Hand-over after visiting a small firm that builds load carriers to order, one grower at a time.

They need a six-wheeled, sprung, battery-driven unmanned cargo vehicle that carries produce between rows and packing shed. A person steers it by radio, or it follows waypoints. Expect 50 a year.

**Load and ground**
- 100 kg payload, normally one evenly filled 600 x 400 mm crate, strapped down, its centre up to 200 mm above the bed.
- Bed no higher than 600 mm, since crates are lifted on by hand.
- Firm tracks with roots, stones and ruts up to 40 mm, which the wheels must follow and the underside must clear.
- Shed ramps of 12 degrees, fully laden. It must also stand there with the power off.
- At least 6 km/h, to keep pace with a walking picker, and 40 km on one charge.

**Room**
- Gateways are 1,050 mm wide, and the trailer takes 1,400 mm of length.
- It must turn round on a headland 2.5 m wide.
- Empty mass 110 kg, for the trailer's ramps.

**Power and weather**
- 48 V supply, to suit the growers' chargers, and 2 kW of rated motor output.
- IP54: it works in rain and mud, and gets hosed down gently.

**People**
- Anyone beside it must be able to stop it at once, and a lost radio link must stop it too.
- When it is dead, it must still be possible to push it away by hand.
- Growers do their own repairs in the yard, with hand tools and no hoist. A failed drive must not send the whole vehicle back.

The maker is a sheet and tube welding shop with a small machine shop. It will make simple tools of its own, but no casting or moulding dies for this run, and all welding is by hand.

## Design

**What the ground and the crate ask for**

I size for 226 kg laden: 100 kg of payload and an estimated 126 kg of vehicle.

- Ramp: 226 x 9.81 x sin 12° = 461 N. On a 140 mm wheel radius that is 65 N m, or 11 N m a wheel on average.
- Spot turn on pavement: about 360 N m of tyre scrub (estimate).
- Worst wheel: about 920 N at the rear, starting uphill (estimate).

**Design decisions**

1. **Turn by wheel speed, not by steering.** Steered front wheels with 30° of lock on a 790 mm wheelbase put the turning centre 790 / tan 30° = 1.37 m from the inner wheel. The circle is then over 4 m, too wide for the headland. Running the two sides at different speeds turns the vehicle on the spot. Even about the rear axle, the front tyre's corner sweeps only 2 x √(930² + 476²) = 2.09 m. The price is scrub, which sets the size of motors and arms.

2. **One motor for each wheel.** A chain down each side needs only two motors, but it must follow three moving wheels, and one failure stops a whole side. Six separate stations can be exchanged singly. Each motor gives 0.8 N m at 4,000 rpm, or 335 W, so six give 2.01 kW. A 10:1 planetary head and a 20:60 spur pair make 30:1:
   - speed 133 rpm, or 7.0 km/h on a 280 mm tyre;
   - torque 0.8 x 30 x 0.9 = 21.6 N m rated and 51 N m peak.

   A spot turn needs 360 / 0.782 x 0.14 = 64 N m a side, against 65 N m rated.

3. **Put the motor beside the axle.** In line, the 91 mm motor would stand behind the 70 mm bearing housing, and opposite pods would leave less than 205 mm between them. The spur pair sets the motor 80 mm back along the arm, so both share one pod and 328 mm stays free.

4. **Six separate swing arms.** Rigid axles would lift neighbouring wheels off on a root. Rocking beams share load well, but tie the wheels of a side together and complicate repair. Each arm is 180 mm long and slopes 23°. Wheel travel is 52 mm at front and middle and 45 mm at the rear, where a longer buffer protects the stiff spring.

5. **Three springs, one damper.** The bed's middle lies almost over the rear axle, so equal springs would let the tail sink. Wires of 5.3, 3.5 and 3 mm give about 32, 9 and 5 N/mm. All three fit the same seat.

6. **A clamped pivot on a hollow leg.** The wheel runs about 113 mm outboard of the pivot bushes, so the pivot is twisted as well as loaded. An M12 bolt clamps the 35 mm flange of a chromed sleeve to the leg. At 46 kN the joint opens at 46 x (35² + 21²) / (8 x 35) = 274 N m, against about 200 N m in a laden turn (estimate). Two flanged composite bushes need no greasing. The arm is 8 mm S355 plate because that turn twists it.

7. **Axle bearings 50 mm apart.** The wheel's middle is 138 mm outside the outer 6205 bearing. In a laden turn, with 700 N upward and 450 N sideways at the ground (estimates), that bearing carries (700 x 188 + 450 x 140) / 50 = 3.9 kN, against a dynamic rating of about 14 kN. The outer bearing is located by a lip and a circlip, and the inner one floats.

8. **Box above the pods, bed on the box.** A box hung between the pods could be only 328 mm wide and would ride in the ruts. At 365 mm above ground it can be 480 mm wide and also serve as the chassis. The bed's top is then at 498 mm. Its lid is only 1 mm thick, so 14 of the 16 steel pads under it pass the load from the rails to the box rim. The longest gap between pads on a side rail is 287 mm: 500 x 287 / 4 = 36 N m on a 20 x 1.5 tube, or 96 MPa.

9. **Battery at the front, in a tube cage.** It balances a bed that overhangs the rear axle. Capacity is 48 V x 40 Ah = 1.92 kWh. If its straps slackened, a 600 mm crate could creep 136 mm back, its centre then 78 mm behind the bed's middle bar. So a folded stop bar is screwed across the bed behind the load. Two racks of tapped holes give it a place every 31 mm, the rearmost 607 mm from the cage.

10. **Stopping and pushing.** A spring brake on each motor holds 1.5 x 30 = 45 N m at the wheel. A mushroom button stands in the cage on each side of the battery, the two in series. One alone, on the left, would be 477 + 178 = 655 mm in from the right-hand tyres. Either button ramps the wheels down, and 0.5 s after the press it cuts the drives and sets the brakes; a lost autopilot heartbeat does the same. A lost radio link must be caught in the autopilot's settings. A sprung key lifts the brakes from a standby battery and keeps the drives dead.

11. **Keep water out by joint.** Gears run in grease under a gasketed cover with a shaft seal. The pod has a foam seal in a rebate inside all its screw holes. Bolt sleeves in the box wall are closed at the inner end.

**Making fifty a year**

- Box, lid, legs, covers and pods: laser-cut sheet, folded or rolled, then welded. Only the pod's dished end needs a simple draw tool.
- Bed and cage: 20 and 16 mm tube, mitred on the saw or notched in a jig.
- Stop bar: folded sheet. Its racks: laser-cut, welded on the bed's bars and tapped M6.
- Arms: laser-cut plate, machined after welding so that weld distortion does not reach the seats.
- Axles, sleeves, hubs and housings: turned. Gears: hobbed, case-hardened and ground in the bore.
- Springs: coiled. Receiver bracket: printed.
- Bought: kart wheels, gear motors with brakes, bearings, dampers, rod ends, battery, three dual drivers, autopilot, safety relay, switches and connectors.

**Cables**

- Battery, lid plug, power plug in the box, 80 A fuse, isolator, contactor, then a 40 A fuse for each dual driver.
- One 11 mm hybrid cable for each wheel leaves the floor by a gland, loops behind the leg and plugs into the pod.
- The right stop button's cable runs round the front of the battery, tied to the cage's front posts, to the left button. One cable goes on from there into the box.
- The receiver and its compass sit outside the steel box.

**Assembly and repair**

1. Weld cross members to their doublers, slide them into the channel and weld. Add bolt sleeves, end walls and legs, then coat.
2. Build each arm on the bench: bushes, housing, motor, pinion, axle and gear, cover, pod, hub.
3. Hang the arms, fit shocks, then wheels.
4. Fit the electrics in the open box.
5. Lay the finished bed 400 mm behind its place, mate its two plugs, slide it home and screw it down. Fit the battery last.

To exchange a station, take off the wheel, unplug the pod and undo the lower shock screw and the pivot bolt. The arm comes off with motor, axle and hub, about 9 kg in all.

**Check against the brief**

| Target | Verdict |
|---|---|
| 100 kg payload | To be tested; rails work at 96 MPa at rest. A crate spreads over several bars, but one bar alone with 1,000 N in its middle would yield: 1,000 x 444 / 4 = 111 N m, or 296 MPa. Thicker bars for such loads must be worked out before release |
| 600 x 400 mm crate | Met: 607 x 414 mm clear between cage, stop bar and racks. Its centre may lie 200 mm up, as the slope limits below allow for 250 mm |
| Bed under 600 mm | Met: 498 mm, 513 mm at full droop; the strap tabs on the right stand 35 mm higher, the stop bar 29 mm |
| Follow 40 mm | **Missed**: from laden ride only about 27 mm up at the rear and 36 mm at the middle, and 10 to 18 mm down into ruts, less when empty (estimates); the body must tip for the rest (item 1 below) |
| Clear 40 mm | Met: 140 - 84 = 56 mm, before tyre squash |
| 12° ramp, laden | **Missed** with the 600 mm crate (item 2 below) |
| Stand on the ramp | Met: the two rear brakes alone hold 90 N m against 65 |
| 6 km/h | Met forward: 7.0 km/h; reverse is held to 1.8 km/h |
| 40 km | To be tested; 48 Wh/km is available |
| 1,050 mm gateway | Met: 952 mm |
| 1,400 mm trailer | Met: 1,244 mm |
| 2.5 m headland | Met for room: 2.09 m; the motors' heat in laden turns is still open (see below) |
| 110 kg empty | **Missed**: 55.0 + 6 x 11.8 = about 126 kg (item 3 below) |
| 48 V, 2 kW | Met with 335 W motors: 2.01 kW at the motor shafts. The parts list says 330 W, which makes only 1.98 kW, and must be corrected before ordering. Ask the buyer whether the growers' chargers suit a lithium-ion battery and its keyed socket |
| IP54 | To be tested |
| Stop, link loss, pushing | Reach of a stop button met: 477 - 178 = 299 mm in from the tyres on either side. The rest is to be tested; the key must be held while pushing |
| Yard repair | To be tested |
| Radio or waypoints | To be tested; receiver and autopilot are fitted, but how closely they steer between rows must be worked out |

**Trade-offs I accept**

- The load's centre must never lie behind the bed's middle bar. The stop bar sees to that only if the grower sets it in the nearest place behind each load; left in its rearmost place, it is too far back for loads under 500 mm. That hazard stays open: the racks need marks for load lengths, which the model lacks. At the middle bar the limit is 10°; from the next bar forward it is 15°. An even 600 mm crate pushed against the cage has its centre between the two, so the 10° limit applies. Loads up to 470 mm long can reach the 15° position, and the stop bar keeps those up to 420 mm there.
- The autopilot must soften starts uphill, because the front wheels become light.
- Laden spot turns use all the rated torque of a side, and the rear motors, which carry most of the load, go beyond their own rating. Long turns will heat them: how long they stand it must be worked out, and the drivers limited to that, before release.
- The arm plates cause much of the excess mass. I keep them at 8 mm for the twist of a laden turn.
- At full droop the rear spring passes the arm plate by only about 2 mm (estimate). This has to be settled with the new springs of item 1 below.

**Still to be done**

The model that follows has none of these changes yet. All three hold up its release, and until item 3 is settled it stays off the trailer's ramps.

1. Fit dampers of longer stroke and softer, longer springs, for 40 + 40 = 80 mm at the wheel from laden ride, and move the upper mounts, as they are too long for the present ones; the rear spring's room must be worked out again. Empty, the wheels will still drop less, so try the ruts without a load too.
2. Set all six stations further back under the box, as far as the wheel loads at 12° ask, and match the springs to them. The rear doublers have only 34 mm to the end wall; whether that is enough on the softer springs must be worked out first.
3. Ask the buyer whether ramps for 126 kg and what these changes add will do. If not, over 15 kg must come out; an aluminium box and bed are to be worked out first.

design.py (build123d, millimetres) builds the pieces and their assembly, and ends with product, the parts list, where each made piece names the folder of its shop programs. Its other words: bodies: what moves as one, the first standing still; joins: how the copies of a body hold; joints: a tree, each at 0 in the pose drawn; stops: copies that meet at the end of a range; loops: pins that close a linkage; couples: gears, screws, belts and cables; rolls: how it runs on the floor; springs: their two ends; cables: drawn only; order: each copy with the way it comes from, and how far; show: about six seconds of the product at work; along: threaded on before the wire is fixed; carries: the load of its use; yearly: how many are made in a year; spec: the ratings, loads, sizes and flows of such a product; drives: what moves each axis; tools: tool points with their payload; unit: two parts of one bought reducer or screw. Part 1 of 4:

FILE: design.py
"""Six-wheel suspension cargo UGV: welded steel box, six sprung swing arms, a gear motor in each."""

import math

from build123d import *


# "Y" sizes are distances outward from the vehicle's centre plane. (u, v) lie along and across an arm, from its pivot.

# Wheels and stations
TYRE_R, TYRE_W, WHEEL_Y = 140, 170, 391
BEAD_R, RIM_LIP_R, RIM_MOUTH_R, RIM_W, RIM_WEB_T = 63.5, 68, 58, 158, 6
TREAD_PITCHES, GROOVE_W, GROOVE_DEPTH = 22, 2.5, 3.5
STATION_PITCH, MID_PIVOT_X = 395, 36
ARM_L, ARM_SLOPE = 180, 23
PIVOT_Z = TYRE_R + ARM_L * math.sin(math.radians(ARM_SLOPE))
PIVOT_XS = [MID_PIVOT_X + k * STATION_PITCH for k in (-1, 0, 1)]
STATIONS = [(x, side) for side in (-1, 1) for x in PIVOT_XS]  # right side first, rear to front

# Box and lid
BOX_L, BOX_W, BOX_H, BOX_Z, BOX_T = 1010, 480, 110, 365, 2
BOX_BEND_R, BOX_RIM = 2, 40
WALL_Y, FLOOR_Z, BOX_TOP = BOX_W / 2, BOX_Z + BOX_T, BOX_Z + BOX_H
LID_T, LID_SEAL_T, LID_SEAL_GAP = 1, 3, 2  # the lid is drawn down on the heads of its rivet nuts
LID_Z = BOX_TOP + LID_SEAL_GAP
LID_TOP = LID_Z + LID_T
LID_SCREW_IN, LID_SEAL_W = 24, 8  # screws from the box's outer faces; the seal runs inside them, on the rim's edge
PAD_W, PAD_IN, PAD_OUT = 32, 7.5, LID_SCREW_IN - BOX_BEND_R - BOX_T
SIDE_SCREWS = [(x, side * (WALL_Y - LID_SCREW_IN)) for x in (-477, -190, 55, 300, 482) for side in (-1, 1)]
END_SCREW_X, END_SCREW_YS = BOX_L / 2 - LID_SCREW_IN, (-120, 0, 120)
LID_SCREWS = SIDE_SCREWS + [(end * END_SCREW_X, y) for end in (-1, 1) for y in END_SCREW_YS]
SPARE_HOLE, SPARE_HOLE_D = (-276, 420), 10
DOUBLER_T, DOUBLER_CORNERS = 5, [(-110, 372), (20, 372), (50, 395), (50, 445), (-60, 445), (-110, 425)]  # forward of the pivot, and above the ground
SLEEVES = {20: (30, 44, 29), 12: (24, 32, 21)}  # closed sleeves through wall and doubler, by thread: diameter, length, depth tapped
SLEEVE_CHAMFER = BOX_T / 2  # takes the TIG weld that goes through the wall round a sleeve's mouth
CROSS_W, CROSS_WALL, CROSS_U, CROSS_Z = 40, 2, -86, 400
CROSS_L = BOX_W - 2 * (BOX_T + DOUBLER_T)

# Deck and cage
TUBE_D, POST_D, TUBE_WALL = 20, 16, 1.5
DECK_X, DECK_Y, DECK_Z = 497, 232, LID_TOP + TUBE_D / 2
CAGE_X, CAGE_CORNER_X, CAGE_NOSE_Y, CAGE_H = 239, 428, 141, 162
CORNER_ANGLE = math.degrees(math.atan2(DECK_Y - CAGE_NOSE_Y, DECK_X - CAGE_CORNER_X))
CORNER_L = math.hypot(DECK_Y - CAGE_NOSE_Y, DECK_X - CAGE_CORNER_X)
DECK_BAYS = 6
BAR_XS = [-DECK_X + k * (DECK_X + CAGE_X) / DECK_BAYS for k in range(1, DECK_BAYS + 1)]
BAR_SHORT, POST_SHORT = 4, 6  # a coped tube is sawn this short of the axis that it meets
TAB_W, TAB_H, TAB_HOLE_D, TAB_HOLE_Z = 16, 35, 7, 23
TAB_T = 5  # bears a strap's pull of 400 N
TAB_XS = [-456 + k * 260 for k in range(3)]  # upright on the right rail; those for the straps' other ends lie flat beside the left rail

# Load stop: a bar behind the load, screwed to two racks of tapped holes on the deck bars; no hole lies over a bar, and wider ones let the lid's screws through
RACK_Y, RACK_W, RACK_T, RACK_ACCESS_D = WALL_Y - LID_SCREW_IN, 18, 4, 11
LOAD_STOP_H, LOAD_STOP_FOOT, LOAD_STOP_HOLE = 25, 24, 12
RACK_PITCH = (DECK_X + CAGE_X) / DECK_BAYS / 4
RACK_HOLE_XS = [BAR_XS[0] + (k - 0.5) * RACK_PITCH for k in range(17)]
RACK_START, RACK_END = RACK_HOLE_XS[0] - LOAD_STOP_FOOT / 2, BAR_XS[4] + TUBE_D / 2
RACK_ACCESS_XS = [x for x, y in SIDE_SCREWS if y > 0 and RACK_START < x < RACK_END]
LOAD_STOP_X, LOAD_STOP_Z = RACK_HOLE_XS[0] + LOAD_STOP_HOLE, DECK_Z + TUBE_D / 2 + RACK_T

# Battery: it stands on a frame of flat tube, and is screwed from behind to two straps in the cage
BATTERY_L, BATTERY_W, BATTERY_H = 160, 280, 180
BEARER_W, BEARER_H, BEARER_R = 20, 12, 2
STRAP_W, STRAP_T, STRAP_Y, BATTERY_INSERT, BATTERY_INSERT_ZS = 30, 3, 70, 12, (25, 135)
BEARER_X, BEARER_Y = CAGE_X + TUBE_D / 2, (BATTERY_W - BEARER_W) / 2
BATTERY_X = BEARER_X + STRAP_T + BATTERY_L / 2
BATTERY_FRONT, BATTERY_Z = BATTERY_X + BATTERY_L / 2, LID_TOP + BEARER_H
BEARER_L, BATTERY_BAR_L = BATTERY_FRONT - BEARER_W - BEARER_X, 2 * DECK_Y - TUBE_D
BATTERY_SCREWS = [(side * STRAP_Y, z) for side in (-1, 1) for z in BATTERY_INSERT_ZS]
BATTERY_LEAD_Y, BATTERY_LEAD_Z = 65, 623
BATTERY_SEAM, BATTERY_SEAM_W = 12, 0.8  # its lid and its two side covers
CHARGE_AT = (45, 50)  # charge socket in its left side, (x, z) from the middle of its foot
LID_SOCKET, LID_SOCKET_HOLE = (442, 86), 25.2

# Stop buttons: they stand on shelves in the cage, one on each side of the battery, where the rails guard them
STOP_BOX, STOP_BOX_H, STOP_Y, STOP_Z, STOP_ENTRY_Z = 68, 53, 178, 586, 14
STOP_LINK_Y = 20  # second cable gland, from the first; the left one takes the cable from the right button
SHELF_T, SHELF_BEND_R, SHELF_L = 3, 3, 76
STOP_X = BEARER_X + SHELF_L - STOP_BOX / 2
STOP_SCREWS, STOP_INSERT = [(-20, -27), (20, 27)], 8
LID_GLAND, LID_GLAND_HOLE = (355, STOP_Y), 16.2

# Leg, about its pivot and upright
LEG_LEAN, LEG_L, LEG_TOP_W, LEG_FOOT_R, LEG_T, LEG_BOLT_AT = 11, 226, 50, 40, 20, 190
LEG_SHEET, LEG_BOSS_D, PIVOT_BOSS_D, LEG_BOLT_HOLE, WELD_CHAMFER = 2, 32, 38, 21, 1.5
LEG_PIN_D, LEG_PIN_L, LEG_PINS = 5, 10, [(s * 17, LEG_BOLT_AT - s * 20) for s in (-1, 1)]  # they set the leg's place and lean for welding
LEG_Y = WALL_Y + LEG_T
LEG_CORNER_R = 2.5 * LEG_SHEET
LEG_OUTLINE = [(0, 0, LEG_FOOT_R), *[(s * (LEG_TOP_W / 2 - LEG_CORNER_R), LEG_L - LEG_CORNER_R, LEG_CORNER_R) for s in (1, -1)]]
LEG_BOLT = (-LEG_BOLT_AT * math.sin(math.radians(LEG_LEAN)), LEG_BOLT_AT * math.cos(math.radians(LEG_LEAN)))

# Arm pivot
PIVOT_D, PIVOT_BORE, PIVOT_WASHER_D, PIVOT_WASHER_T = 25, 12.5, 35, 3
SPIGOT_D, SPIGOT_L, SPIGOT_SEAT_L, SLEEVE_FLANGE_T = 20, 12, 13, 2.5  # the bolt clamps the sleeve's flange on the leg
SLEEVE_PRESS, SLEEVE_PLAY, END_PLAY = 0.04, 0.06, 0.25
BUSH_OD, BUSH_L, BUSH_FLANGE_D, BUSH_WALL = 28, 11.5, 35, 1.5
ARM_BOSS_D, ARM_BOSS_L, SHOULDER_D, BOSS_SEAL_CORD, BOSS_SEAL_GAP = 37, 28, 45, 3.5, 2.8
ARM_BOSS_Y = LEG_Y + SLEEVE_FLANGE_T + END_PLAY + BUSH_WALL
SLEEVE_L = SLEEVE_FLANGE_T + ARM_BOSS_L + 2 * (BUSH_WALL + END_PLAY)
WELD_GAP = 0.2  # a boss's or pin's play in the laser-cut hole that places it for welding

# Spur pair
MODULE, PINION_TEETH, GEAR_TEETH, BACKLASH = 2, 20, 60, 0.1
MOTOR_U = ARM_L - MODULE * (PINION_TEETH + GEAR_TEETH) / 2
WHEEL_TURN = 180 / GEAR_TEETH  # a gap of the gear faces the pinion's tooth

# Arm plate, pod and cover; an outline runs anticlockwise round circles (u, v, radius), hollow where the radius is negative
PLATE_Y, PLATE_T, SKIN, POD_SKIN = 263.5, 8, 1.5, 1.2
PLATE_OUT = PLATE_Y + PLATE_T
GASKET_T, GASKET_GAP, PANEL_SEAL_T, PANEL_GAP = 1.5, 1.2, 1, 0.8  # free and squeezed
COUNTERBORE_D, COUNTERBORE_DEPTH = 10, 3  # sinks the heads under the gears
POD_R, FLANGE_R, POD_Y, COVER_Y = 72, 84, 164, 289
POD_TAIL_U, POD_TAIL_R, POD_TAIL_FLAT = 46, 42, 30
POD_EDGE_R, POD_END_H = 5, 7
POD_OUTLINE = [(ARM_L, 0, POD_R), *[(POD_TAIL_U + POD_TAIL_R, s * POD_TAIL_FLAT / 2, POD_TAIL_R) for s in (1, -1)]]
POD_TAIL_SCREWS, LEG_ROOM = [(49, 46), (45, -37)], 3  # one each side of the leg's foot, round which the flange is hollowed
POD_FLANGE_OUTLINE = [(ARM_L, 0, FLANGE_R), (MOTOR_U, 12, 57), (*POD_TAIL_SCREWS[0], 6), (0, 0, -LEG_FOOT_R - LEG_ROOM), (*POD_TAIL_SCREWS[1], 6), (MOTOR_U, -12, 57)]
ARM_OUTLINE = [POD_FLANGE_OUTLINE[0], (80, 129, -60), (-81, 46, 4), (-32, -8, 28), (20, -84, -40), POD_FLANGE_OUTLINE[-1]]
BOSS_ROOM = SHOULDER_D / 2 + 6 + SKIN
COVER_OUTLINE = [(ARM_L, 0, POD_R), (58, 58, -20), (-73, 31, 3), (-39, -5, 20), (0, 0, BOSS_ROOM), (41, -51, -20)]
# The pod's flange is faced after welding and lies hard on the plate. Its foam seal lies in a rebate, inside all the holes
POD_FLANGE_T, POD_SEAL_T, POD_SEAL_GAP, POD_SEAL_IN, POD_SEAL_W, POD_SEAL_PLAY = 2.7, 2, 1.3, 2, 8, 0.3
RELIEF_AT, RELIEF_ANGLE = 77, 68  # a flat on that flange's rim, from the axle, clears the spring and the weld of the clevis ear
POD_FLANGE_Y, COVER_FLANGE_Y = PLATE_Y - POD_FLANGE_T, PLATE_OUT + GASKET_GAP
POD_WALL_H, COVER_WALL_H = POD_FLANGE_Y - POD_Y - POD_END_H, COVER_Y - COVER_FLANGE_Y - 2 * SKIN
SHOULDER_TOP = COVER_Y - SKIN - BOSS_SEAL_GAP
FLANGE_SCREW_R = 78.5
SOCKET_Y, GLAND_HOLE = 188, 20.2
SEAL_D, SEAL_OD, SEAL_W, COLLAR_D, COLLAR_L, COLLAR_MOUTH = 35, 47, 7, 56, 8, 40


def polar(r, angle, centre=(0, 0)):
    return (centre[0] + r * math.cos(math.radians(angle)), centre[1] + r * math.sin(math.radians(angle)))


AXLE, MOTOR = (ARM_L, 0), (MOTOR_U, 0)
COVER_SCREWS = [*[polar(FLANGE_SCREW_R, a, AXLE) for a in (88, 42, -6, -52, -98)], (112, -65), (55, -48), (-12, -34.5), (-72, 42), (-32, 45), (35, 52), (112, 65)]
POD_SCREWS = [*[polar(FLANGE_SCREW_R, a, AXLE) for a in (99, 28, -15, -80)], (96, -64.5), (96, 64.5), *POD_TAIL_SCREWS]
DOWEL_D, DOWEL_L, COVER_DOWELS = 4, 12, [polar(FLANGE_SCREW_R, a, AXLE) for a in (112, -33)]  # they centre the cover's seal on the axle
POCKET_D, POCKET_DEPTH, POCKETS = 28, 6, [*[polar(53, a, AXLE) for a in range(-102, 35, 34)], (-44, 8)]  # lighten the plate where it carries little

# Gear motor, from its mounting face
REDUCER_RATIO, REDUCER_D, REDUCER_L, REDUCER_PILOT_D, REDUCER_PCD = 10, 70, 26, 40, 52
MOTOR_D, MOTOR_L, BRAKE_D, BRAKE_L, ROTOR_SHAFT_D = 80, 33, 62, 32, 10
MOTOR_RPM, MOTOR_RATED, MOTOR_PEAK, GEARING_EFFICIENCY = 4000, 0.8, 1.9, 0.9
TERMINAL, TERMINAL_D, TERMINAL_L = polar(54, 45), 22, 9  # the motor's own socket, beside the stator
OUTPUT_D, OUTPUT_SHOULDER, OUTPUT_KEY, OUTPUT_KEYWAY = 14, 9, 5, 2.3
PINION_W = 12
REDUCER_SCREWS = [polar(REDUCER_PCD / 2, 45 + 90 * k) for k in range(4)]
RATIO = REDUCER_RATIO * GEAR_TEETH / PINION_TEETH

# Axle, bearings and hub
AXLE_D, BEARING_OD, BEARING_W, BEARING_SPAN = 25, 52, 15, 50
BEARING_RING_D, BALL_D, BALL_PCD = 33.6, 8, 39
HOUSING_D, HOUSING_L, HOUSING_LIP, HOUSING_LIP_D, HOUSING_PCD = 76, 70, 3, 46, 65
HOUSING_FLANGE, HOUSING_BARREL_D, HOUSING_FILLET = 22, 62, 2
HOUSING_SEAT, HOUSING_BORE = BEARING_OD - 0.01, BEARING_OD + 0.02  # K7 holds the outer bearing; the inner one floats in G7
CIRCLIP_T, CIRCLIP_GROOVE_D, CIRCLIP_GROOVE_W = 2, 55, 2.15
HOUSING_SCREWS = [polar(HOUSING_PCD / 2, 45 + 90 * k) for k in range(4)]
HOUSING_TAP_DEPTH = 13
GEAR_Y = PLATE_Y - HOUSING_LIP
OUTER_BEARING_Y = GEAR_Y - BEARING_W
INNER_BEARING_Y = OUTER_BEARING_Y - BEARING_SPAN
SPACER_D, SPACER_BORE, SPACER_L = 32, 25.2, BEARING_SPAN - BEARING_W
GEAR_L, GEAR_W, GEAR_HUB_D, GEAR_NOSE_D, GEAR_NOSE_L = 23.5, 11, 44, 31, 1
GEAR_HOLES, GEAR_HOLE_D, GEAR_HOLE_PCD, GEAR_FILLET, KEYWAY_R = 6, 25, 77, 1.5, 0.5
KEY_W, KEY_H, KEY_DEPTH, HUB_KEYWAY, GEAR_KEY_L, HUB_KEY_L = 8, 7, 4, 3.3, 20, 32
HUB_Y, HUB_L, HUB_D, HUB_FLANGE_D, HUB_FLANGE_T, HUB_PILOT_D, HUB_PILOT_L = 330, 48, 44, 76, 14, 40, 8
RIM_WEB_Y = HUB_Y + HUB_L - HUB_PILOT_L
WHEEL_PCD = 58
WHEEL_SCREWS = [polar(WHEEL_PCD / 2, 60 + 120 * k) for k in range(3)]
END_WASHER_D, END_WASHER_T, AXLE_SHORT, AXLE_TAP_DEPTH, SLIP = 32, 8, 1, 24, 0.02
AXLE_Y = INNER_BEARING_Y + AXLE_SHORT
AXLE_L = HUB_Y + HUB_L - AXLE_SHORT - AXLE_Y
AXLE_COLLAR = (GEAR_Y + GEAR_L - AXLE_Y, HUB_Y - AXLE_Y)
AXLE_KEYS = [(GEAR_Y + GEAR_L / 2 - AXLE_Y, GEAR_KEY_L), (HUB_Y + HUB_L / 2 - AXLE_Y, HUB_KEY_L)]

# Shock: a bought oil damper, with a spring and a lower eye on its rod; heights along it are from that eye
EYE_R, EYE_ANGLE, EAR_W, EAR_T, EAR_BEND_R, EAR_FOOT, CLEVIS_GAP, EYE_PIN_D = 103, 63, 28, 4, 4, 16, 13, 10
EYE = polar(EYE_R, EYE_ANGLE, AXLE)
SHOCK_Y, SHOCK_TOP = PLATE_Y - CLEVIS_GAP / 2, (29, 207)
SHOCK_FOOT = polar(math.hypot(*EYE), math.degrees(math.atan2(EYE[1], EYE[0])) - ARM_SLOPE)
SHOCK_L = math.dist(SHOCK_TOP, SHOCK_FOOT)
DROOP, BUMP, REAR_BUMP = 15, 38, 31  # travel from where it is drawn to the buffers; the rear's longer one guards its stiff spring
ROD_D, EYE_TIP, EYE_FLAT_W, EYE_FLAT_TOP, SEAT_D, SEAT_Z, SEAT_T = 18, 11, 12.4, 17, 32, 18, 3
EYE_BUSH_OD, EYE_BUSH_L, EYE_WASHER_D, EYE_WASHER_BORE, EYE_WASHER_T = 12, 10, 16, 8.2, 3
SPRING_PILOT_D, EYE_TOP, EYE_TAP, ROD_THREAD_L, ROD_FLATS, ROD_FLATS_L = 23, 34, 16, 14, 15, 12
SPRING_FITTED = 104
# Wire, outside diameter, working turns and free length; every spring still presses at full droop. The deck's middle lies almost over the rear axle,
# so the rates are 32, 9 and 5 N/mm
SPRINGS = {"Rear spring": (5.3, 35, 9.5, 120), "Middle spring": (3.5, 31, 8, 121), "Front spring": (3, 30, 8, 121)}
SHOCK_TUBE_D, SHOCK_TUBE_L, SHOCK_TUBE_Z = 30, 137, SEAT_Z + SEAT_T + SPRING_FITTED
SHOCK_BORE, SHOCK_CAP_TAP, GUIDE_L, TUBE_PILOT_L, ROD_PLAY, PISTON_L, PISTON_PLAY = 24, 20, 20, 4, 0.06, 14, 0.1
BUFFER_BORE, BUFFER_T = 19, 8
REBOUND_Z = SHOCK_TUBE_Z + GUIDE_L
PISTON_Z = REBOUND_Z + BUFFER_T + DROOP
BUFFER_Z = PISTON_Z + PISTON_L + BUMP
ROD_END_HEAD, ROD_END_W, ROD_END_BALL, ROD_END_BALL_W, ROD_END_H, ROD_END_THREAD = 32, 12, 22.2, 16, 54, 33
SHOCK_SPACER_D, SHOCK_SPACER_FOOT, SHOCK_SPACER_NOSE, SHOCK_SPACER_BORE, SHOCK_SPACER_EDGE = 26, 4, 16.5, 12.1, 0.2
SHOCK_SPACER_L = SHOCK_Y - ROD_END_BALL_W / 2 - WALL_Y

# Receiver on the right wall; x and z from the root of the bracket's arm
BRACKET_X, BRACKET_Z = -102, 405
BRACKET_BASE, BRACKET_BASE_H, BRACKET_BASE_T = (-24, 38), 27, 8
BRACKET_REACH, BRACKET_ARM_W, BRACKET_ARM_H, BRACKET_PAD_D = 55, 18, 13, 28
BRACKET_SCREWS, BRACKET_CABLE = [(-17, 19), (19, 19)], (18, 7)
GROMMET_BORE, GROMMET_HOLE, GROMMET_D, GROMMET_LIP = 3.6, 6.4, 9.5, 1.5
RECEIVER_X, RECEIVER_L, RECEIVER_W, RECEIVER_H = 5, 52, 22, 20

# Units in the box: centre, size of the case, and the holes in its foot, which go on pressed M4 studs
DRIVER_SIZE, DRIVER_U, DRIVER_HOLES = (100, 150, 45), -5, [(x, y) for x in (-30, 30) for y in (-82, 82)]
FUSE_AT, FUSE_SIZE, FUSE_HOLES = (215, 82), (70, 30, 30), [(-42, 0), (42, 0)]
CONTACTOR_AT, CONTACTOR_SIZE, CONTACTOR_HOLES = (118, 0), (50, 60, 58), [(0, -37), (0, 37)]
BLOCK_AT, BLOCK_SIZE, BLOCK_HOLES = (220, -80), (80, 120, 42), [(-25, -67), (25, 67)]
CONVERTER_AT, CONVERTER_SIZE, CONVERTER_HOLES = (-150, 130), (75, 75, 32), [(-25, -45), (25, 45)]
AUTOPILOT_AT, AUTOPILOT_SIZE, AUTOPILOT_HOLES = (-140, -100), (45, 95, 30), [(0, -55), (0, 55)]
RELAY_AT, RELAY_SIZE, RELAY_HOLES = (-247, 92), (80, 45, 35), [(-47, 0), (47, 0)]
RELEASE_AT, RELEASE_SIZE, RELEASE_HOLES = (-247, 152), (80, 66, 40), [(-47, 0), (47, 0)]
INLET_AT, INLET_SIZE, INLET_HOLES = (210, 150), (50, 46, 26), [(0, -30), (0, 30)]
STOP_SOCKET_AT, STOP_SOCKET_SIZE, STOP_SOCKET_HOLES = (292, 186), (24, 24, 24), [(-20, 0), (20, 0)]
UNITS = [((x + DRIVER_U, 0), DRIVER_HOLES) for x in PIVOT_XS] + [
    (FUSE_AT, FUSE_HOLES), (CONTACTOR_AT, CONTACTOR_HOLES), (BLOCK_AT, BLOCK_HOLES), (CONVERTER_AT, CONVERTER_HOLES), (AUTOPILOT_AT, AUTOPILOT_HOLES),
    (RELAY_AT, RELAY_HOLES), (RELEASE_AT, RELEASE_HOLES), (INLET_AT, INLET_HOLES), (STOP_SOCKET_AT, STOP_SOCKET_HOLES)]
UNIT_STUDS = [(at[0] + x, at[1] + y) for at, holes in UNITS for x, y in holes]
STUD_D, STUD_L, FOOT_T, FOOT_EDGE = 4, 12, 3, 6
BOARD_AT, BOARD_L, BOARD_W, BOARD_T, STANDOFF_H, STANDOFF_D = (-235, 20), 100, 80, 1.6, 10, 4.2
BOARD_HOLES = [(x * (BOARD_L / 2 - 5), y * (BOARD_W / 2 - 5)) for x in (-1, 1) for y in (-1, 1)]
BOARD_SCREWS = [(BOARD_AT[0] + x, BOARD_AT[1] + y) for x, y in BOARD_HOLES]
BOARD_Z = BOX_Z + STANDOFF_H
BOARD_PLUGS = {"supply": (-26, 31), "coil": (26, 31), "stop": (-26, -31), "autopilot": (24, -31), "release": (-10, 31),
               "brakes 1": (38, -16), "brakes 2": (38, 0), "brakes 3": (38, 16)}
FLOOR_GLAND_U, FLOOR_GLAND_Y = -48, 178
FLOOR_GLANDS = [(x + FLOOR_GLAND_U, side * FLOOR_GLAND_Y) for x, side in STATIONS]
ISOLATOR_AT, RESET_AT, KEY_AT, SWITCH_HOLE = (150, 420), (-270, 428), (-215, 428), 22.3  # in the left wall, (x, z)

# Standard sizes
CLEAR = {3: 3.4, 4: 4.5, 5: 5.5, 6: 6.6, 8: 9, 10: 10.5, 12: 12.5}
SOCKET_HEAD = {3: (5.5, 3, 2.5), 8: (13, 8, 6), 10: (16, 10, 8), 12: (18, 12, 10)}  # ISO 4762: head, height, key
BUTTON_HEAD = {4: (7.6, 2.2, 2.5), 5: (9.5, 2.75, 3), 6: (10.5, 3.3, 4)}  # ISO 7380
LOCK_NUT = {4: (7, 3.2, 5), 8: (13, 6.8, 9.2), 12: (18, 10.8, 14.9)}  # nylon-insert nuts, M12 of full height to ISO 7040: flats, hexagon, height
PILOT = {5: (4.2, 2.5), 10: (8.5, 4.5), 12: (10.2, 5.5), 20: (17.5, 7.5)}  # tap drill, and its depth beyond a blind thread
RIVET_NUT_HOLE, RIVET_NUT_HEAD, RIVET_NUT_THREAD = 7, 10, (-4.5, -13.5)
WASHER_T, EDGE = 2.5, 0.5
UP = (Align.CENTER, Align.CENTER, Align.MIN)
DOWN = (Align.CENTER, Align.CENTER, Align.MAX)


# ---------------------------------------------------------------- shared features


def around(centre, places):
    return [(centre[0] + x, centre[1] + y) for x, y in places]


def tangents(circles, grow=0):
    """The straight runs of an outline, each from one circle to the next."""
    runs = []
    for (xa, ya, ra), (xb, yb, rb) in zip(circles, circles[1:] + circles[:1]):
        normal = math.degrees(math.atan2(yb - ya, xb - xa) - math.acos((ra - rb) / math.hypot(xb - xa, yb - ya)))
        runs.append((polar(ra + grow, normal, (xa, ya)), polar(rb + grow, normal, (xb, yb)), normal))
    return runs


def outline(circles, grow=0):
    """The face inside an outline, grown all round."""
    runs = tangents(circles, grow)
    with BuildSketch() as sketch:
        with BuildLine():
            for before, run in zip(runs[-1:] + runs, runs):
                TangentArc(before[1], run[0], tangent=polar(1, before[2] + 90))
                Line(run[0], run[1])
        make_face()
    return sketch.sketch


def flat(circles, t, holes=(), window=None):
    """Sheet of one outline, with round holes (places, diameter) and a window as wide as the inside of a wall."""
    with BuildPart() as sheet:
        with BuildSketch():
            add(outline(circles))
            if window:
                add(outline(window, -SKIN), mode=Mode.SUBTRACT)
            for places, d in holes:
                with Locations(*places):
                    Circle(d / 2, mode=Mode.SUBTRACT)
        extrude(amount=t)
    return sheet.part


def wall(circles, t, height):
    """Strip on edge, rolled round an outline and closed by a butt weld."""
    with BuildPart() as strip:
        with BuildSketch():
            add(outline(circles))
            add(outline(circles, -t), mode=Mode.SUBTRACT)
        extrude(amount=height)
    return strip.part


def turned(*section):
    """A half section of (diameter, z) corners, revolved about z."""
    with BuildPart() as piece:
        with BuildSketch(Plane.XZ):
            with BuildLine():
                Polyline(*[(d / 2, z) for d, z in section], close=True)
            make_face()
        revolve(axis=Axis.Z)
    return piece.part


def ring(od, bore, length, edge=0):
    with BuildPart() as piece:
        Cylinder(od / 2, length, align=UP)
        Cylinder(bore / 2, length, align=UP, mode=Mode.SUBTRACT)
        if edge:
            chamfer(piece.edges().filter_by(GeomType.CIRCLE), edge)
    return piece.part


def chamfered_bore(d, length):
    return turned((0, 0), (d + 2 * EDGE, 0), (d, EDGE), (d, length - EDGE), (d + 2 * EDGE, length), (0, length))


def tapped(d, depth):
    """A blind thread from z = 0 downward, with its pilot hole."""
    drill, beyond = PILOT[d]
    return turned((0, 0), (d, 0), (d, -depth), (drill, -depth), (drill, -depth - beyond), (0, -depth - beyond))


def keyway(w, to, length):
    """A broached keyway toward +x."""
    with BuildPart() as slot:
        Box(to, w, length, align=(Align.MIN, Align.CENTER, Align.MIN))
        fillet(slot.edges().filter_by(Axis.Z), KEYWAY_R)
    return slot.part


def spur(teeth):
    """Involute teeth of 20 degrees, the first on +x."""
    pitch = MODULE * teeth / 2
    base, root, tip = pitch * math.cos(math.radians(20)), pitch - 1.25 * MODULE, pitch + MODULE

    def half_tooth(r):
        rolled = [math.tan(a) - a for a in (math.radians(20), math.acos(base / max(r, base)))]
        return math.degrees((math.pi * MODULE / 2 - BACKLASH) / (2 * pitch) + rolled[0] - rolled[1])

    start = max(base, root)
    with BuildSketch() as sketch:
        with BuildLine():
            for k in range(teeth):
                at = 360 * k / teeth
                for s in (-1, 1):
                    ThreePointArc(*[polar(r, at + s * half_tooth(r)) for r in (start, (start + tip) / 2, tip)])
                    if root < base:
                        Line(*[polar(r, at + s * half_tooth(root)) for r in (root, base)])
                RadiusArc(polar(tip, at - half_tooth(tip)), polar(tip, at + half_tooth(tip)), -tip)
                RadiusArc(polar(root, at + half_tooth(root)), polar(root, at + 360 / teeth - half_tooth(root)), -root)
        make_face()
    return sketch.sketch


def hexagon(flats, low, high, bevel=True):
    with BuildPart() as prism:
        with BuildSketch(Plane.XY.offset(low)):
            RegularPolygon(flats / 2, 6, major_radius=False)
        extrude(amount=high - low)
        if bevel:
            drop = 0.06 * flats
            add(turned((0, low), (flats, low), (1.16 * flats, low + drop), (1.16 * flats, high - drop), (flats, high), (0, high)), mode=Mode.INTERSECT)
    return prism.part


# ---------------------------------------------------------------- box and lid


LEANED_PINS = [polar(math.hypot(u, v), math.degrees(math.atan2(v, u)) + LEG_LEAN) for u, v in LEG_PINS]
SLEEVE_HOLES = [([LEG_BOLT], SLEEVES[20][0] + WELD_GAP), ([SHOCK_TOP], SLEEVES[12][0] + WELD_GAP)]


def channel_holes():
    """Holes of the channel as (places, diameter): floor and rims by (x, y), walls by (x, z)."""
    station = [*SLEEVE_HOLES, (LEANED_PINS, LEG_PIN_D + WELD_GAP)]
    both = [(around((x, PIVOT_Z), places), d) for x in PIVOT_XS for places, d in station]
    bracket = [(around((BRACKET_X, BRACKET_Z), places), d) for places, d in ((BRACKET_SCREWS, RIVET_NUT_HOLE), ([BRACKET_CABLE], GROMMET_HOLE))]
    return {
        "floor": [(FLOOR_GLANDS, GLAND_HOLE), (UNIT_STUDS, STUD_D), (BOARD_SCREWS, STANDOFF_D)],
        "rims": [(SIDE_SCREWS, RIVET_NUT_HOLE)],
        "right": [*both, *bracket, ([SPARE_HOLE], SPARE_HOLE_D)],
        "left": [*both, ([ISOLATOR_AT, RESET_AT, KEY_AT], SWITCH_HOLE)],
    }


def make_box_channel():
    with BuildPart() as channel:
        with BuildSketch(Plane.YZ):
            with Locations((0, BOX_Z + BOX_H / 2)):
                RectangleRounded(BOX_W, BOX_H, BOX_BEND_R + BOX_T)
                RectangleRounded(BOX_W - 2 * BOX_T, BOX_H - 2 * BOX_T, BOX_BEND_R, mode=Mode.SUBTRACT)
            with Locations((0, BOX_TOP)):
                Rectangle(BOX_W - 2 * BOX_RIM, 4 * BOX_T, mode=Mode.SUBTRACT)
        extrude(amount=BOX_L / 2 - BOX_T, both=True)
        faces = {"floor": Plane.XY.offset(BOX_Z), "rims": Plane.XY.offset(BOX_TOP), "right": Plane.XZ.offset(WALL_Y), "left": Plane.XZ.offset(-WALL_Y)}
        for face, holes in channel_holes().items():
            with BuildSketch(faces[face]):
                for places, d in holes:
                    with Locations(*places):
                        Circle(d / 2)
            extrude(amount=BOX_T, both=True, mode=Mode.SUBTRACT)
    return channel.part


END_RIM_W, END_RELIEF = BOX_W - 2 * BOX_RIM - 1, (2, 6)  # the end wall's rim lies between those of the channel; gaps and reliefs are welded shut


def end_face():
    """An end wall up to where the bend of its rim begins."""
    with BuildSketch() as face:
        with Locations((0, BOX_Z + BOX_H / 2)):
            RectangleRounded(BOX_W, BOX_H, BOX_BEND_R + BOX_T)
        with Locations((0, BOX_TOP)):
            Rectangle(END_RIM_W, 2 * (BOX_BEND_R + BOX_T), mode=Mode.SUBTRACT)
            with GridLocations(END_RIM_W + END_RELIEF[0], 0, 2, 1):
                Rectangle(END_RELIEF[0], 2 * END_RELIEF[1], mode=Mode.SUBTRACT)
    return face.sketch


def make_front_wall():
    """The rear wall is the same. Its outer face lies on x = 0, the rim points to -x."""
    with BuildPart() as end:
        with BuildSketch(Plane.YZ):
            add(end_face())
        extrude(amount=-BOX_T)
        with BuildSketch(Plane.XZ):
            corner = BOX_BEND_R + BOX_T
            with Locations((-corner, BOX_TOP - corner)):
                Circle(corner)
                Circle(BOX_BEND_R, mode=Mode.SUBTRACT)
                Rectangle(corner, corner, align=Align.MIN, mode=Mode.INTERSECT)
            with Locations((-corner, BOX_TOP)):
                Rectangle(BOX_RIM - corner, BOX_T, align=Align.MAX)
        extrude(amount=END_RIM_W / 2, both=True)
        with Locations(*[(-LID_SCREW_IN, y, BOX_TOP) for y in END_SCREW_YS]):
            Cylinder(RIVET_NUT_HOLE / 2, 2 * BOX_T, mode=Mode.SUBTRACT)
    return end.part


def make_doubler():
    with BuildPart() as doubler:
        with BuildSketch() as sketch:
            Polygon(*[(x, z - PIVOT_Z) for x, z in DOUBLER_CORNERS], align=None)
            fillet(sketch.vertices(), 4)
            for places, d in [*SLEEVE_HOLES, (LEANED_PINS, LEG_PIN_D)]:
                with Locations(*places):
                    Circle(d / 2, mode=Mode.SUBTRACT)
        extrude(amount=DOUBLER_T)
    return doubler.part


def closed_sleeve(d):
    """Its mouth is z = 0, flush with the wall. It is welded all round in its chamfer from outside, which shuts the wall's hole, then dressed flush and tapped."""
    outside, length, depth = SLEEVES[d]
    with BuildPart() as sleeve:
        Cylinder(outside / 2, length, align=DOWN)
        chamfer(sleeve.edges().group_by(Axis.Z)[0], EDGE)
        chamfer(sleeve.edges().group_by(Axis.Z)[-1], SLEEVE_CHAMFER)
        add(tapped(d, depth), mode=Mode.SUBTRACT)
    return sleeve.part


def make_leg_sleeve():
    return closed_sleeve(20)


def make_shock_sleeve():
    return closed_sleeve(12)


VENT_D = 4  # lets the air out of a closed tube while it is welded


def make_cross_member():
    with BuildPart() as member:
        with BuildSketch(Plane.YZ):
            RectangleRounded(CROSS_W, CROSS_W, 2 * CROSS_WALL)
            RectangleRounded(CROSS_W - 2 * CROSS_WALL, CROSS_W - 2 * CROSS_WALL, CROSS_WALL, mode=Mode.SUBTRACT)
        extrude(amount=CROSS_L / 2, both=True)
        Cylinder(VENT_D / 2, CROSS_W, align=DOWN, mode=Mode.SUBTRACT)
    return member.part


def make_lid():
    with BuildPart() as lid:
        with BuildSketch():
            RectangleRounded(BOX_L, BOX_W, 3)
            for places, d in ((LID_SCREWS, CLEAR[5]), ([LID_SOCKET], LID_SOCKET_HOLE), ([LID_GLAND], LID_GLAND_HOLE)):
                with Locations(*places):
                    Circle(d / 2, mode=Mode.SUBTRACT)
        extrude(amount=LID_T)
    return lid.part


def make_lid_seal():
    with BuildPart() as seal:
        with BuildSketch():
            RectangleRounded(BOX_L - 2 * (BOX_RIM - LID_SEAL_W), BOX_W - 2 * (BOX_RIM - LID_SEAL_W), 3)
            RectangleRounded(BOX_L - 2 * BOX_RIM, BOX_W - 2 * BOX_RIM, 3, mode=Mode.SUBTRACT)
        extrude(amount=LID_SEAL_T)
    return seal.part


def make_deck_pad():
    """Spot welded under the lid, round the head of a rivet nut; x points to the wall. The rail stands on it and it on the rim, so the lid's sheet carries no load."""
    with BuildPart() as pad:
        with BuildSketch():
            with Locations(((PAD_OUT - PAD_IN) / 2, 0)):
                RectangleRounded(PAD_IN + PAD_OUT, PAD_W, 3)
            Circle((RIVET_NUT_HEAD + 1) / 2, mode=Mode.SUBTRACT)
        extrude(amount=LID_SEAL_GAP)
    return pad.part


# ---------------------------------------------------------------- deck and cage

# Mitred rails: length between the corners, and the mitre at the start and at the end
RAILS = {
    "side_rail": (DECK_X + CAGE_CORNER_X, 45, CORNER_ANGLE / 2),
    "cage_rail": (CAGE_CORNER_X - CAGE_X, 45, CORNER_ANGLE / 2),
    "corner_rail": (CORNER_L, CORNER_ANGLE / 2, 45 - CORNER_ANGLE / 2),
    "nose_rail": (2 * CAGE_NOSE_Y, 45 - CORNER_ANGLE / 2, 45 - CORNER_ANGLE / 2),
    "rear_rail": (2 * DECK_Y, 45, 45),
}
# Coped tubes: diameter, length between the axes that they meet, how short they are sawn, and the ways of those axes
COPED = {
    "deck_bar": (TUBE_D, 2 * DECK_Y, BAR_SHORT, [0]),
    "rear_post": (POST_D, CAGE_H, POST_SHORT, [0, 90]),
    "side_post": (POST_D, CAGE_H, POST_SHORT, [0, CORNER_ANGLE]),
    "nose_post": (POST_D, CAGE_H, POST_SHORT, [0, 90 - CORNER_ANGLE]),
}


def tube(d, start, end):
    with BuildPart() as length:
        with BuildSketch(Plane.YZ.offset(start)):
            Circle(d / 2)
            Circle(d / 2 - TUBE_WALL, mode=Mode.SUBTRACT)
        extrude(amount=end - start)
    return length.part


def rail(length, start, end):
    """Along x from 0; the inside of the frame is toward +y."""
    with BuildPart() as piece:
        add(tube(TUBE_D, -TUBE_D, length + TUBE_D))
        split(bisect_by=Plane((0, 0, 0), z_dir=(*polar(1, -start), 0)), keep=Keep.TOP)
        split(bisect_by=Plane((length, 0, 0), z_dir=(*polar(1, end), 0)), keep=Keep.BOTTOM)
    return piece.part


def coped(d, length, short, ways):
    """Along x; the rails that it meets run along z, or are turned from it about x."""
    with BuildPart() as piece:
        add(tube(d, short, length - short))
        for way in ways:
            with Locations((0, 0, 0), (length, 0, 0)):
                Cylinder(TUBE_D / 2, 2 * TUBE_D, rotation=(way, 0, 0), mode=Mode.SUBTRACT)
    return piece.part


def make_side_rail():
    return rail(*RAILS["side_rail"])


def make_cage_rail():
    return rail(*RAILS["cage_rail"])


def make_corner_rail():
    return rail(*RAILS["corner_rail"])


def make_nose_rail():
    return rail(*RAILS["nose_rail"])


def make_rear_rail():
    return rail(*RAILS["rear_rail"])


def make_deck_bar():
    return coped(*COPED["deck_bar"])


def flat_tube(length):
    with BuildPart() as bar:
        with BuildSketch(Plane.YZ):
            RectangleRounded(BEARER_W, BEARER_H, BEARER_R)
            RectangleRounded(BEARER_W - 2 * TUBE_WALL, BEARER_H - 2 * TUBE_WALL, BEARER_R - TUBE_WALL, mode=Mode.SUBTRACT)
        extrude(amount=length)
    return bar.part


def make_battery_bearer():
    return flat_tube(BEARER_L)


def make_battery_strap():
    """Along y, from the axis of the deck's last bar to that of the cage's rear rail."""
    with BuildPart() as strap:
        with BuildSketch():
            with Locations((0, CAGE_H / 2)):
                RectangleRounded(STRAP_W, CAGE_H + TUBE_D / 2, 2)
            with Locations(*[(0, BATTERY_Z + z - DECK_Z) for z in BATTERY_INSERT_ZS]):
                Circle(CLEAR[6] / 2, mode=Mode.SUBTRACT)
        extrude(amount=STRAP_T)
    return strap.part


def make_battery_bar():
    return flat_tube(BATTERY_BAR_L)


SHELF_H = DECK_Z + CAGE_H + TUBE_D / 4 - STOP_Z + SHELF_T


def make_stop_shelf():
    """Its back, which is welded to the cage's rear rail, lies on x = 0, and its underside on z = 0."""
    with BuildPart() as shelf:
        with BuildSketch(Plane.XZ):
            with BuildLine():
                FilletPolyline((0, SHELF_H), (0, 0), (SHELF_L, 0), radius=SHELF_BEND_R + SHELF_T)
                FilletPolyline((SHELF_T, SHELF_H), (SHELF_T, SHELF_T), (SHELF_L, SHELF_T), radius=SHELF_BEND_R)
                Line((0, SHELF_H), (SHELF_T, SHELF_H))
                Line((SHELF_L, 0), (SHELF_L, SHELF_T))
            make_face()
        extrude(amount=STOP_BOX / 2, both=True)
        with Locations(*around((STOP_X - BEARER_X, 0), STOP_SCREWS)):
            Cylinder(CLEAR[4] / 2, SHELF_T, align=UP, mode=Mode.SUBTRACT)
    return shelf.part


def make_load_rack():
    """Its x is the vehicle's."""
    with BuildPart() as rack:
        with BuildSketch():
            with Locations(((RACK_START + RACK_END) / 2, 0)):
                RectangleRounded(RACK_END - RACK_START, RACK_W, 3)
            for xs, d in ((RACK_HOLE_XS, 6), (RACK_ACCESS_XS, RACK_ACCESS_D)):  # the first are tapped M6
                with Locations(*[(x, 0) for x in xs]):
                    Circle(d / 2, mode=Mode.SUBTRACT)
        extrude(amount=RACK_T)
    return rack.part


def make_load_stop():
    """The face that meets the load lies on x = 0, and its underside on z = 0."""
    with BuildPart() as stop:
        with BuildSketch(Plane.XZ):
            with BuildLine():
                FilletPolyline((0, LOAD_STOP_H), (0, 0), (LOAD_STOP_FOOT, 0), radius=SHELF_BEND_R + SHELF_T)
                FilletPolyline((SHELF_T, LOAD_STOP_H), (SHELF_T, SHELF_T), (LOAD_STOP_FOOT, SHELF_T), radius=SHELF_BEND_R)
                Line((0, LOAD_STOP_H), (SHELF_T, LOAD_STOP_H))
                Line((LOAD_STOP_FOOT, 0), (LOAD_STOP_FOOT, SHELF_T))
            make_face()
        extrude(amount=RACK_Y + RACK_W / 2, both=True)
        with Locations(*[(LOAD_STOP_HOLE, side * RACK_Y, 0) for side in (-1, 1)]):
            Cylinder(CLEAR[6] / 2, SHELF_T, align=UP, mode=Mode.SUBTRACT)
    return stop.part


def make_rear_post():
    return coped(*COPED["rear_post"])


def make_side_post():
    return coped(*COPED["side_post"])


def make_nose_post():
    return coped(*COPED["nose_post"])


def make_lashing_tab():
    with BuildPart() as tab:
        with BuildSketch() as sketch:
            Rectangle(TAB_W, TAB_H, align=(Align.CENTER, Align.MIN))
            fillet(sketch.vertices().group_by(Axis.Y)[-1], TAB_W / 3)
            with Locations((0, TAB_HOLE_Z)):
                Circle(TAB_HOLE_D / 2, mode=Mode.SUBTRACT)
        extrude(amount=TAB_T)
    return tab.part


# ---------------------------------------------------------------- leg and pivot


LEG_BOSS_HOLES = [([(0, 0)], PIVOT_BOSS_D + WELD_GAP), ([(0, LEG_BOLT_AT)], LEG_BOSS_D + WELD_GAP)]


def make_leg_face():
    return flat(LEG_OUTLINE, LEG_SHEET, LEG_BOSS_HOLES)


def make_leg_back():
    return flat(LEG_OUTLINE, LEG_SHEET, [*LEG_BOSS_HOLES, (LEG_PINS, LEG_PIN_D + WELD_GAP)])


def make_leg_rim():
    return wall(LEG_OUTLINE, LEG_SHEET, LEG_T - 2 * LEG_SHEET)


def leg_boss(d, bore):
    """Welded in its chamfers, and dressed flush with the leg's faces."""
    with BuildPart() as boss:
        Cylinder(d / 2, LEG_T, align=UP)
        chamfer(boss.edges().filter_by(GeomType.CIRCLE), WELD_CHAMFER)
        add(chamfered_bore(bore, LEG_T), mode=Mode.SUBTRACT)
    return boss.part


def make_leg_bolt_boss():
    return leg_boss(LEG_BOSS_D, LEG_BOLT_HOLE)


def make_leg_pivot_boss():
    floor = LEG_T - SPIGOT_SEAT_L
    with BuildPart() as boss:
        add(leg_boss(PIVOT_BOSS_D, PIVOT_BORE))
        add(turned((0, floor), (SPIGOT_D, floor), (SPIGOT_D, LEG_T - EDGE), (SPIGOT_D + 2 * EDGE, LEG_T), (0, LEG_T)), mode=Mode.SUBTRACT)  # H7
    return boss.part


def make_pivot_sleeve():
    """The face of its flange that lies on the leg is z = 0."""
    tight, free = SPIGOT_D + SLEEVE_PRESS, PIVOT_D - SLEEVE_PLAY
    return turned((PIVOT_BORE, -SPIGOT_L), (tight - 2 * EDGE, -SPIGOT_L), (tight, EDGE - SPIGOT_L), (tight, 0), (BUSH_FLANGE_D, 0), (BUSH_FLANGE_D, SLEEVE_FLANGE_T),
                  (free, SLEEVE_FLANGE_T), (free, SLEEVE_L - EDGE), (free - 2 * EDGE, SLEEVE_L), (PIVOT_BORE, SLEEVE_L))


def make_pivot_washer():
    return ring(PIVOT_WASHER_D, CLEAR[12], PIVOT_WASHER_T)


SHOULDER = (PLATE_OUT - ARM_BOSS_Y, SHOULDER_TOP - ARM_BOSS_Y)


def make_arm_boss():
    """A 4 mm fillet runs round its shoulder on the plate; the shoulder presses an O-ring against the cover."""
    with BuildPart() as boss:
        add(ring(ARM_BOSS_D, BUSH_OD, ARM_BOSS_L, EDGE))
        with Locations((0, 0, SHOULDER[0])):
            add(ring(SHOULDER_D, ARM_BOSS_D, SHOULDER[1] - SHOULDER[0]))
    return boss.part


# ---------------------------------------------------------------- arm, pod and cover


DRIVE_SCREWS = around(MOTOR, REDUCER_SCREWS) + around(AXLE, HOUSING_SCREWS)


def arm_blank():
    with BuildPart() as plate:
        with BuildSketch():
            add(outline(ARM_OUTLINE))
            with Locations(polar(EYE_R - EAR_W / 2, EYE_ANGLE, AXLE)):
                RectangleRounded(2 * EAR_W, EAR_W, 2, rotation=EYE_ANGLE)  # outer ear of the clevis
            for places, d in (
                ([(0, 0)], ARM_BOSS_D + WELD_GAP),
                ([MOTOR], REDUCER_PILOT_D),
                ([AXLE], BEARING_OD),
                ([EYE], EYE_PIN_D),
                (COVER_DOWELS, DOWEL_D),
                (DRIVE_SCREWS, CLEAR[5]),
                (COVER_SCREWS + POD_SCREWS, 4),  # tapped M4
            ):
                with Locations(*places):
                    Circle(d / 2, mode=Mode.SUBTRACT)
        extrude(amount=PLATE_T)
    return plate.part


def arm_plate(face):
    """Counterbored and pocketed from the face that is to lie outward, at this height."""
    with BuildPart() as plate:
        add(arm_blank())
        with Locations(*[(*at, face) for at in DRIVE_SCREWS]):
            Cylinder(COUNTERBORE_D / 2, 2 * COUNTERBORE_DEPTH, mode=Mode.SUBTRACT)
        with Locations(*[(*at, face) for at in POCKETS]):
            Cylinder(POCKET_D / 2, 2 * POCKET_DEPTH, mode=Mode.SUBTRACT)
    return plate.part


def make_right_arm_plate():
    return arm_plate(PLATE_T)


def make_left_arm_plate():
    return arm_plate(0)


def make_clevis_ear():
    """The eye is on z, x points away from the axle, and the foot ends on the plate at z = 0. A 4 mm fillet runs along the foot's back and round its ends; the slot stays bare."""
    low = -CLEVIS_GAP - EAR_T
    with BuildPart() as ear:
        with BuildSketch(Plane.XZ):
            with BuildLine():
                FilletPolyline((-EAR_FOOT, 0), (-EAR_FOOT, low), (EAR_W / 2, low), radius=EAR_BEND_R + EAR_T)
                FilletPolyline((EAR_T - EAR_FOOT, 0), (EAR_T - EAR_FOOT, -CLEVIS_GAP), (EAR_W / 2, -CLEVIS_GAP), radius=EAR_BEND_R)
                Line((-EAR_FOOT, 0), (EAR_T - EAR_FOOT, 0))
                Line((EAR_W / 2, low), (EAR_W / 2, -CLEVIS_GAP))
            make_face()
        extrude(amount=EAR_W / 2, both=True)
        Cylinder(EYE_PIN_D / 2, -low, align=DOWN, mode=Mode.SUBTRACT)
    return ear.part

def make_pod_wall():
    with BuildPart() as pod:
        add(wall(POD_OUTLINE, POD_SKIN, POD_WALL_H))
        with Locations((POD_TAIL_U, 0, SOCKET_Y - POD_Y - POD_END_H)):
            Cylinder(GLAND_HOLE / 2, 4 * POD_SKIN, rotation=(0, 90, 0), mode=Mode.SUBTRACT)  # M20 socket
    return pod.part


def pod_dish(inset, top):
    """The pod's outline with its rounded edge, so far inside its outer faces."""
    with BuildPart() as dish:
        with BuildSketch(Plane.XY.offset(inset)):
            add(outline(POD_OUTLINE, -inset))
        extrude(amount=top - inset)
        fillet(dish.edges().group_by(Axis.Z)[0], POD_EDGE_R - inset)
    return dish.part


def make_pod_end():
    with BuildPart() as end:
        add(pod_dish(0, POD_END_H))
        add(pod_dish(POD_SKIN, POD_END_H), mode=Mode.SUBTRACT)
    return end.part


def pod_flange_face():
    with BuildSketch() as face:
        add(outline(POD_FLANGE_OUTLINE))
        add(outline(POD_OUTLINE, -POD_SEAL_IN - POD_SEAL_W), mode=Mode.SUBTRACT)
        with Locations(polar(RELIEF_AT, RELIEF_ANGLE, AXLE)):
            Rectangle(FLANGE_R, FLANGE_R, rotation=RELIEF_ANGLE, align=(Align.MIN, Align.CENTER), mode=Mode.SUBTRACT)
        with Locations(*POD_SCREWS):
            Circle(CLEAR[4] / 2, mode=Mode.SUBTRACT)
    return face.sketch


def pod_flange(face):
    """With the seal's rebate in the face that is to lie on the plate, at this height."""
    with BuildPart() as flange:
        extrude(pod_flange_face(), amount=POD_FLANGE_T, dir=(0, 0, 1))
        with BuildSketch(Plane.XY.offset(face)):
            add(outline(POD_OUTLINE, -POD_SEAL_IN))
        extrude(amount=POD_SEAL_GAP, both=True, mode=Mode.SUBTRACT)
    return flange.part


def make_right_pod_flange():
    return pod_flange(POD_FLANGE_T)


def make_left_pod_flange():
    return pod_flange(0)


def make_pod_gasket():
    """Closed-cell EPDM, with its adhesive back in the rebate."""
    with BuildPart() as gasket:
        with BuildSketch():
            add(outline(POD_OUTLINE, -POD_SEAL_IN - POD_SEAL_PLAY))
            add(outline(POD_OUTLINE, -POD_SEAL_IN - POD_SEAL_W), mode=Mode.SUBTRACT)
        extrude(amount=POD_SEAL_T)
    return gasket.part


def make_cover_wall():
    return wall(COVER_OUTLINE, SKIN, COVER_WALL_H)


def make_cover_face():
    return flat(COVER_OUTLINE, SKIN, [([(0, 0)], ARM_BOSS_D + 1), ([AXLE], COLLAR_MOUTH)])


def make_cover_flange():
    return flat(ARM_OUTLINE, SKIN, [(COVER_SCREWS, CLEAR[4]), (COVER_DOWELS, DOWEL_D + SLIP)], COVER_OUTLINE)


def make_cover_gasket():
    return flat(ARM_OUTLINE, GASKET_T, [(COVER_SCREWS + COVER_DOWELS, CLEAR[4])], COVER_OUTLINE)


def make_seal_collar():
    return ring(COLLAR_D, SEAL_OD, COLLAR_L, EDGE)  # H8 seat of a DIN 3760 seal 35 x 47 x 7


# ---------------------------------------------------------------- wheel drive


def make_bearing_housing():
    """Its face on the plate is z = 0. The bore takes two sealed 6205 bearings (C3) and a circlip DIN 472 52 x 2."""
    with BuildPart() as housing:
        Cylinder(HOUSING_D / 2, HOUSING_FLANGE, align=DOWN)
        Cylinder(HOUSING_BARREL_D / 2, HOUSING_L, align=DOWN)
        fillet(housing.edges().filter_by(GeomType.CIRCLE).group_by(Axis.Z)[1].sort_by(SortBy.RADIUS)[0], HOUSING_FILLET)
        Cylinder((BEARING_OD - 2 * SLIP) / 2, PLATE_T - EDGE, align=UP)  # spigot
        Cylinder(HOUSING_LIP_D / 2, 2 * PLATE_T, mode=Mode.SUBTRACT)
        with Locations((0, 0, -HOUSING_LIP)):
            Cylinder(HOUSING_SEAT / 2, BEARING_W, align=DOWN, mode=Mode.SUBTRACT)
        with Locations((0, 0, -HOUSING_LIP - BEARING_W)):
            Cylinder(HOUSING_BORE / 2, HOUSING_L, align=DOWN, mode=Mode.SUBTRACT)
        ends = housing.edges().filter_by(GeomType.CIRCLE).group_by(Axis.Z)
        chamfer(ends[0] + ends[-1], EDGE)
        with Locations((0, 0, -HOUSING_LIP - BEARING_W)):
            Cylinder(CIRCLIP_GROOVE_D / 2, CIRCLIP_GROOVE_W, align=DOWN, mode=Mode.SUBTRACT)
        with Locations(*HOUSING_SCREWS):
            add(tapped(5, HOUSING_TAP_DEPTH), mode=Mode.SUBTRACT)
    return housing.part


def make_axle():
    """Ground k5 seats for 6205 bearings, keyways DIN 6885 8 x 7, and M10 in each end."""
    with BuildPart() as axle:
        Cylinder(AXLE_D / 2, AXLE_L, align=UP)
        with Locations((0, 0, AXLE_COLLAR[0])):
            Cylinder(SEAL_D / 2, AXLE_COLLAR[1] - AXLE_COLLAR[0], align=UP)
        chamfer([e for e in axle.edges().filter_by(GeomType.CIRCLE) if e.radius > AXLE_D / 2 + 1 or not 1 < e.arc_center.Z < AXLE_L - 1], 1)
        with Locations(Rot(180, 0, 0), Pos(0, 0, AXLE_L)):
            add(tapped(10, AXLE_TAP_DEPTH), mode=Mode.SUBTRACT)
        with BuildSketch(Plane.YZ.offset(AXLE_D / 2 - KEY_DEPTH)):
            for z, length in AXLE_KEYS:
                with Locations((0, z)):
                    SlotOverall(length, KEY_W, rotation=90)
        extrude(amount=KEY_H, mode=Mode.SUBTRACT)
    return axle.part


def make_bearing_spacer():
    return ring(SPACER_D, SPACER_BORE, SPACER_L, EDGE)


def make_end_washer():
    """It bridges the bore, and bears 60 kN there against the screw's 28."""
    return ring(END_WASHER_D, CLEAR[10], END_WASHER_T)


def make_gear():
    with BuildPart() as gear:
        with BuildSketch(Plane.XY.offset(GEAR_L)):
            add(spur(GEAR_TEETH))
            with PolarLocations(GEAR_HOLE_PCD / 2, GEAR_HOLES, 180 / GEAR_HOLES):
                Circle(GEAR_HOLE_D / 2, mode=Mode.SUBTRACT)
        extrude(amount=-GEAR_W)
        with Locations((0, 0, GEAR_NOSE_L)):
            Cylinder(GEAR_HUB_D / 2, GEAR_L - GEAR_NOSE_L, align=UP)
        fillet(gear.edges().filter_by(GeomType.CIRCLE).filter_by(lambda e: abs(e.radius - GEAR_HUB_D / 2) < 0.01).sort_by(Axis.Z)[-1], GEAR_FILLET)
        Cylinder(GEAR_NOSE_D / 2, GEAR_NOSE_L, align=UP)  # bears on the inner ring only
        add(chamfered_bore(AXLE_D + SLIP, GEAR_L), mode=Mode.SUBTRACT)
        add(keyway(KEY_W, AXLE_D / 2 + HUB_KEYWAY, GEAR_L), mode=Mode.SUBTRACT)
    return gear.part


def make_pinion():
    with BuildPart() as pinion:
        extrude(spur(PINION_TEETH), amount=PINION_W, dir=(0, 0, 1))
        add(chamfered_bore(OUTPUT_D + SLIP, PINION_W), mode=Mode.SUBTRACT)
        add(keyway(OUTPUT_KEY, OUTPUT_D / 2 + OUTPUT_KEYWAY, PINION_W), mode=Mode.SUBTRACT)  # DIN 6885 5 x 5
    return pinion.part


def make_hub():
    """Kart rim face: 40 pilot, three M8 on a 58 circle."""
    seat = HUB_L - HUB_PILOT_L
    with BuildPart() as hub:
        Cylinder(HUB_D / 2, seat, align=UP)
        with Locations((0, 0, seat)):
            Cylinder(HUB_FLANGE_D / 2, HUB_FLANGE_T, align=DOWN)
            Cylinder(HUB_PILOT_D / 2 - 2 * SLIP, HUB_PILOT_L, align=UP)
        rims = hub.edges().filter_by(GeomType.CIRCLE)
        chamfer(rims.group_by(Axis.Z)[0] + rims.group_by(Axis.Z)[-1] + rims.group_by(SortBy.RADIUS)[-1], EDGE)
        add(chamfered_bore(AXLE_D + SLIP, HUB_L), mode=Mode.SUBTRACT)
        add(keyway(KEY_W, AXLE_D / 2 + HUB_KEYWAY, HUB_L), mode=Mode.SUBTRACT)
        with Locations(*WHEEL_SCREWS):
            Cylinder(8 / 2, HUB_L, align=UP, mode=Mode.SUBTRACT)  # tapped M8
    return hub.part
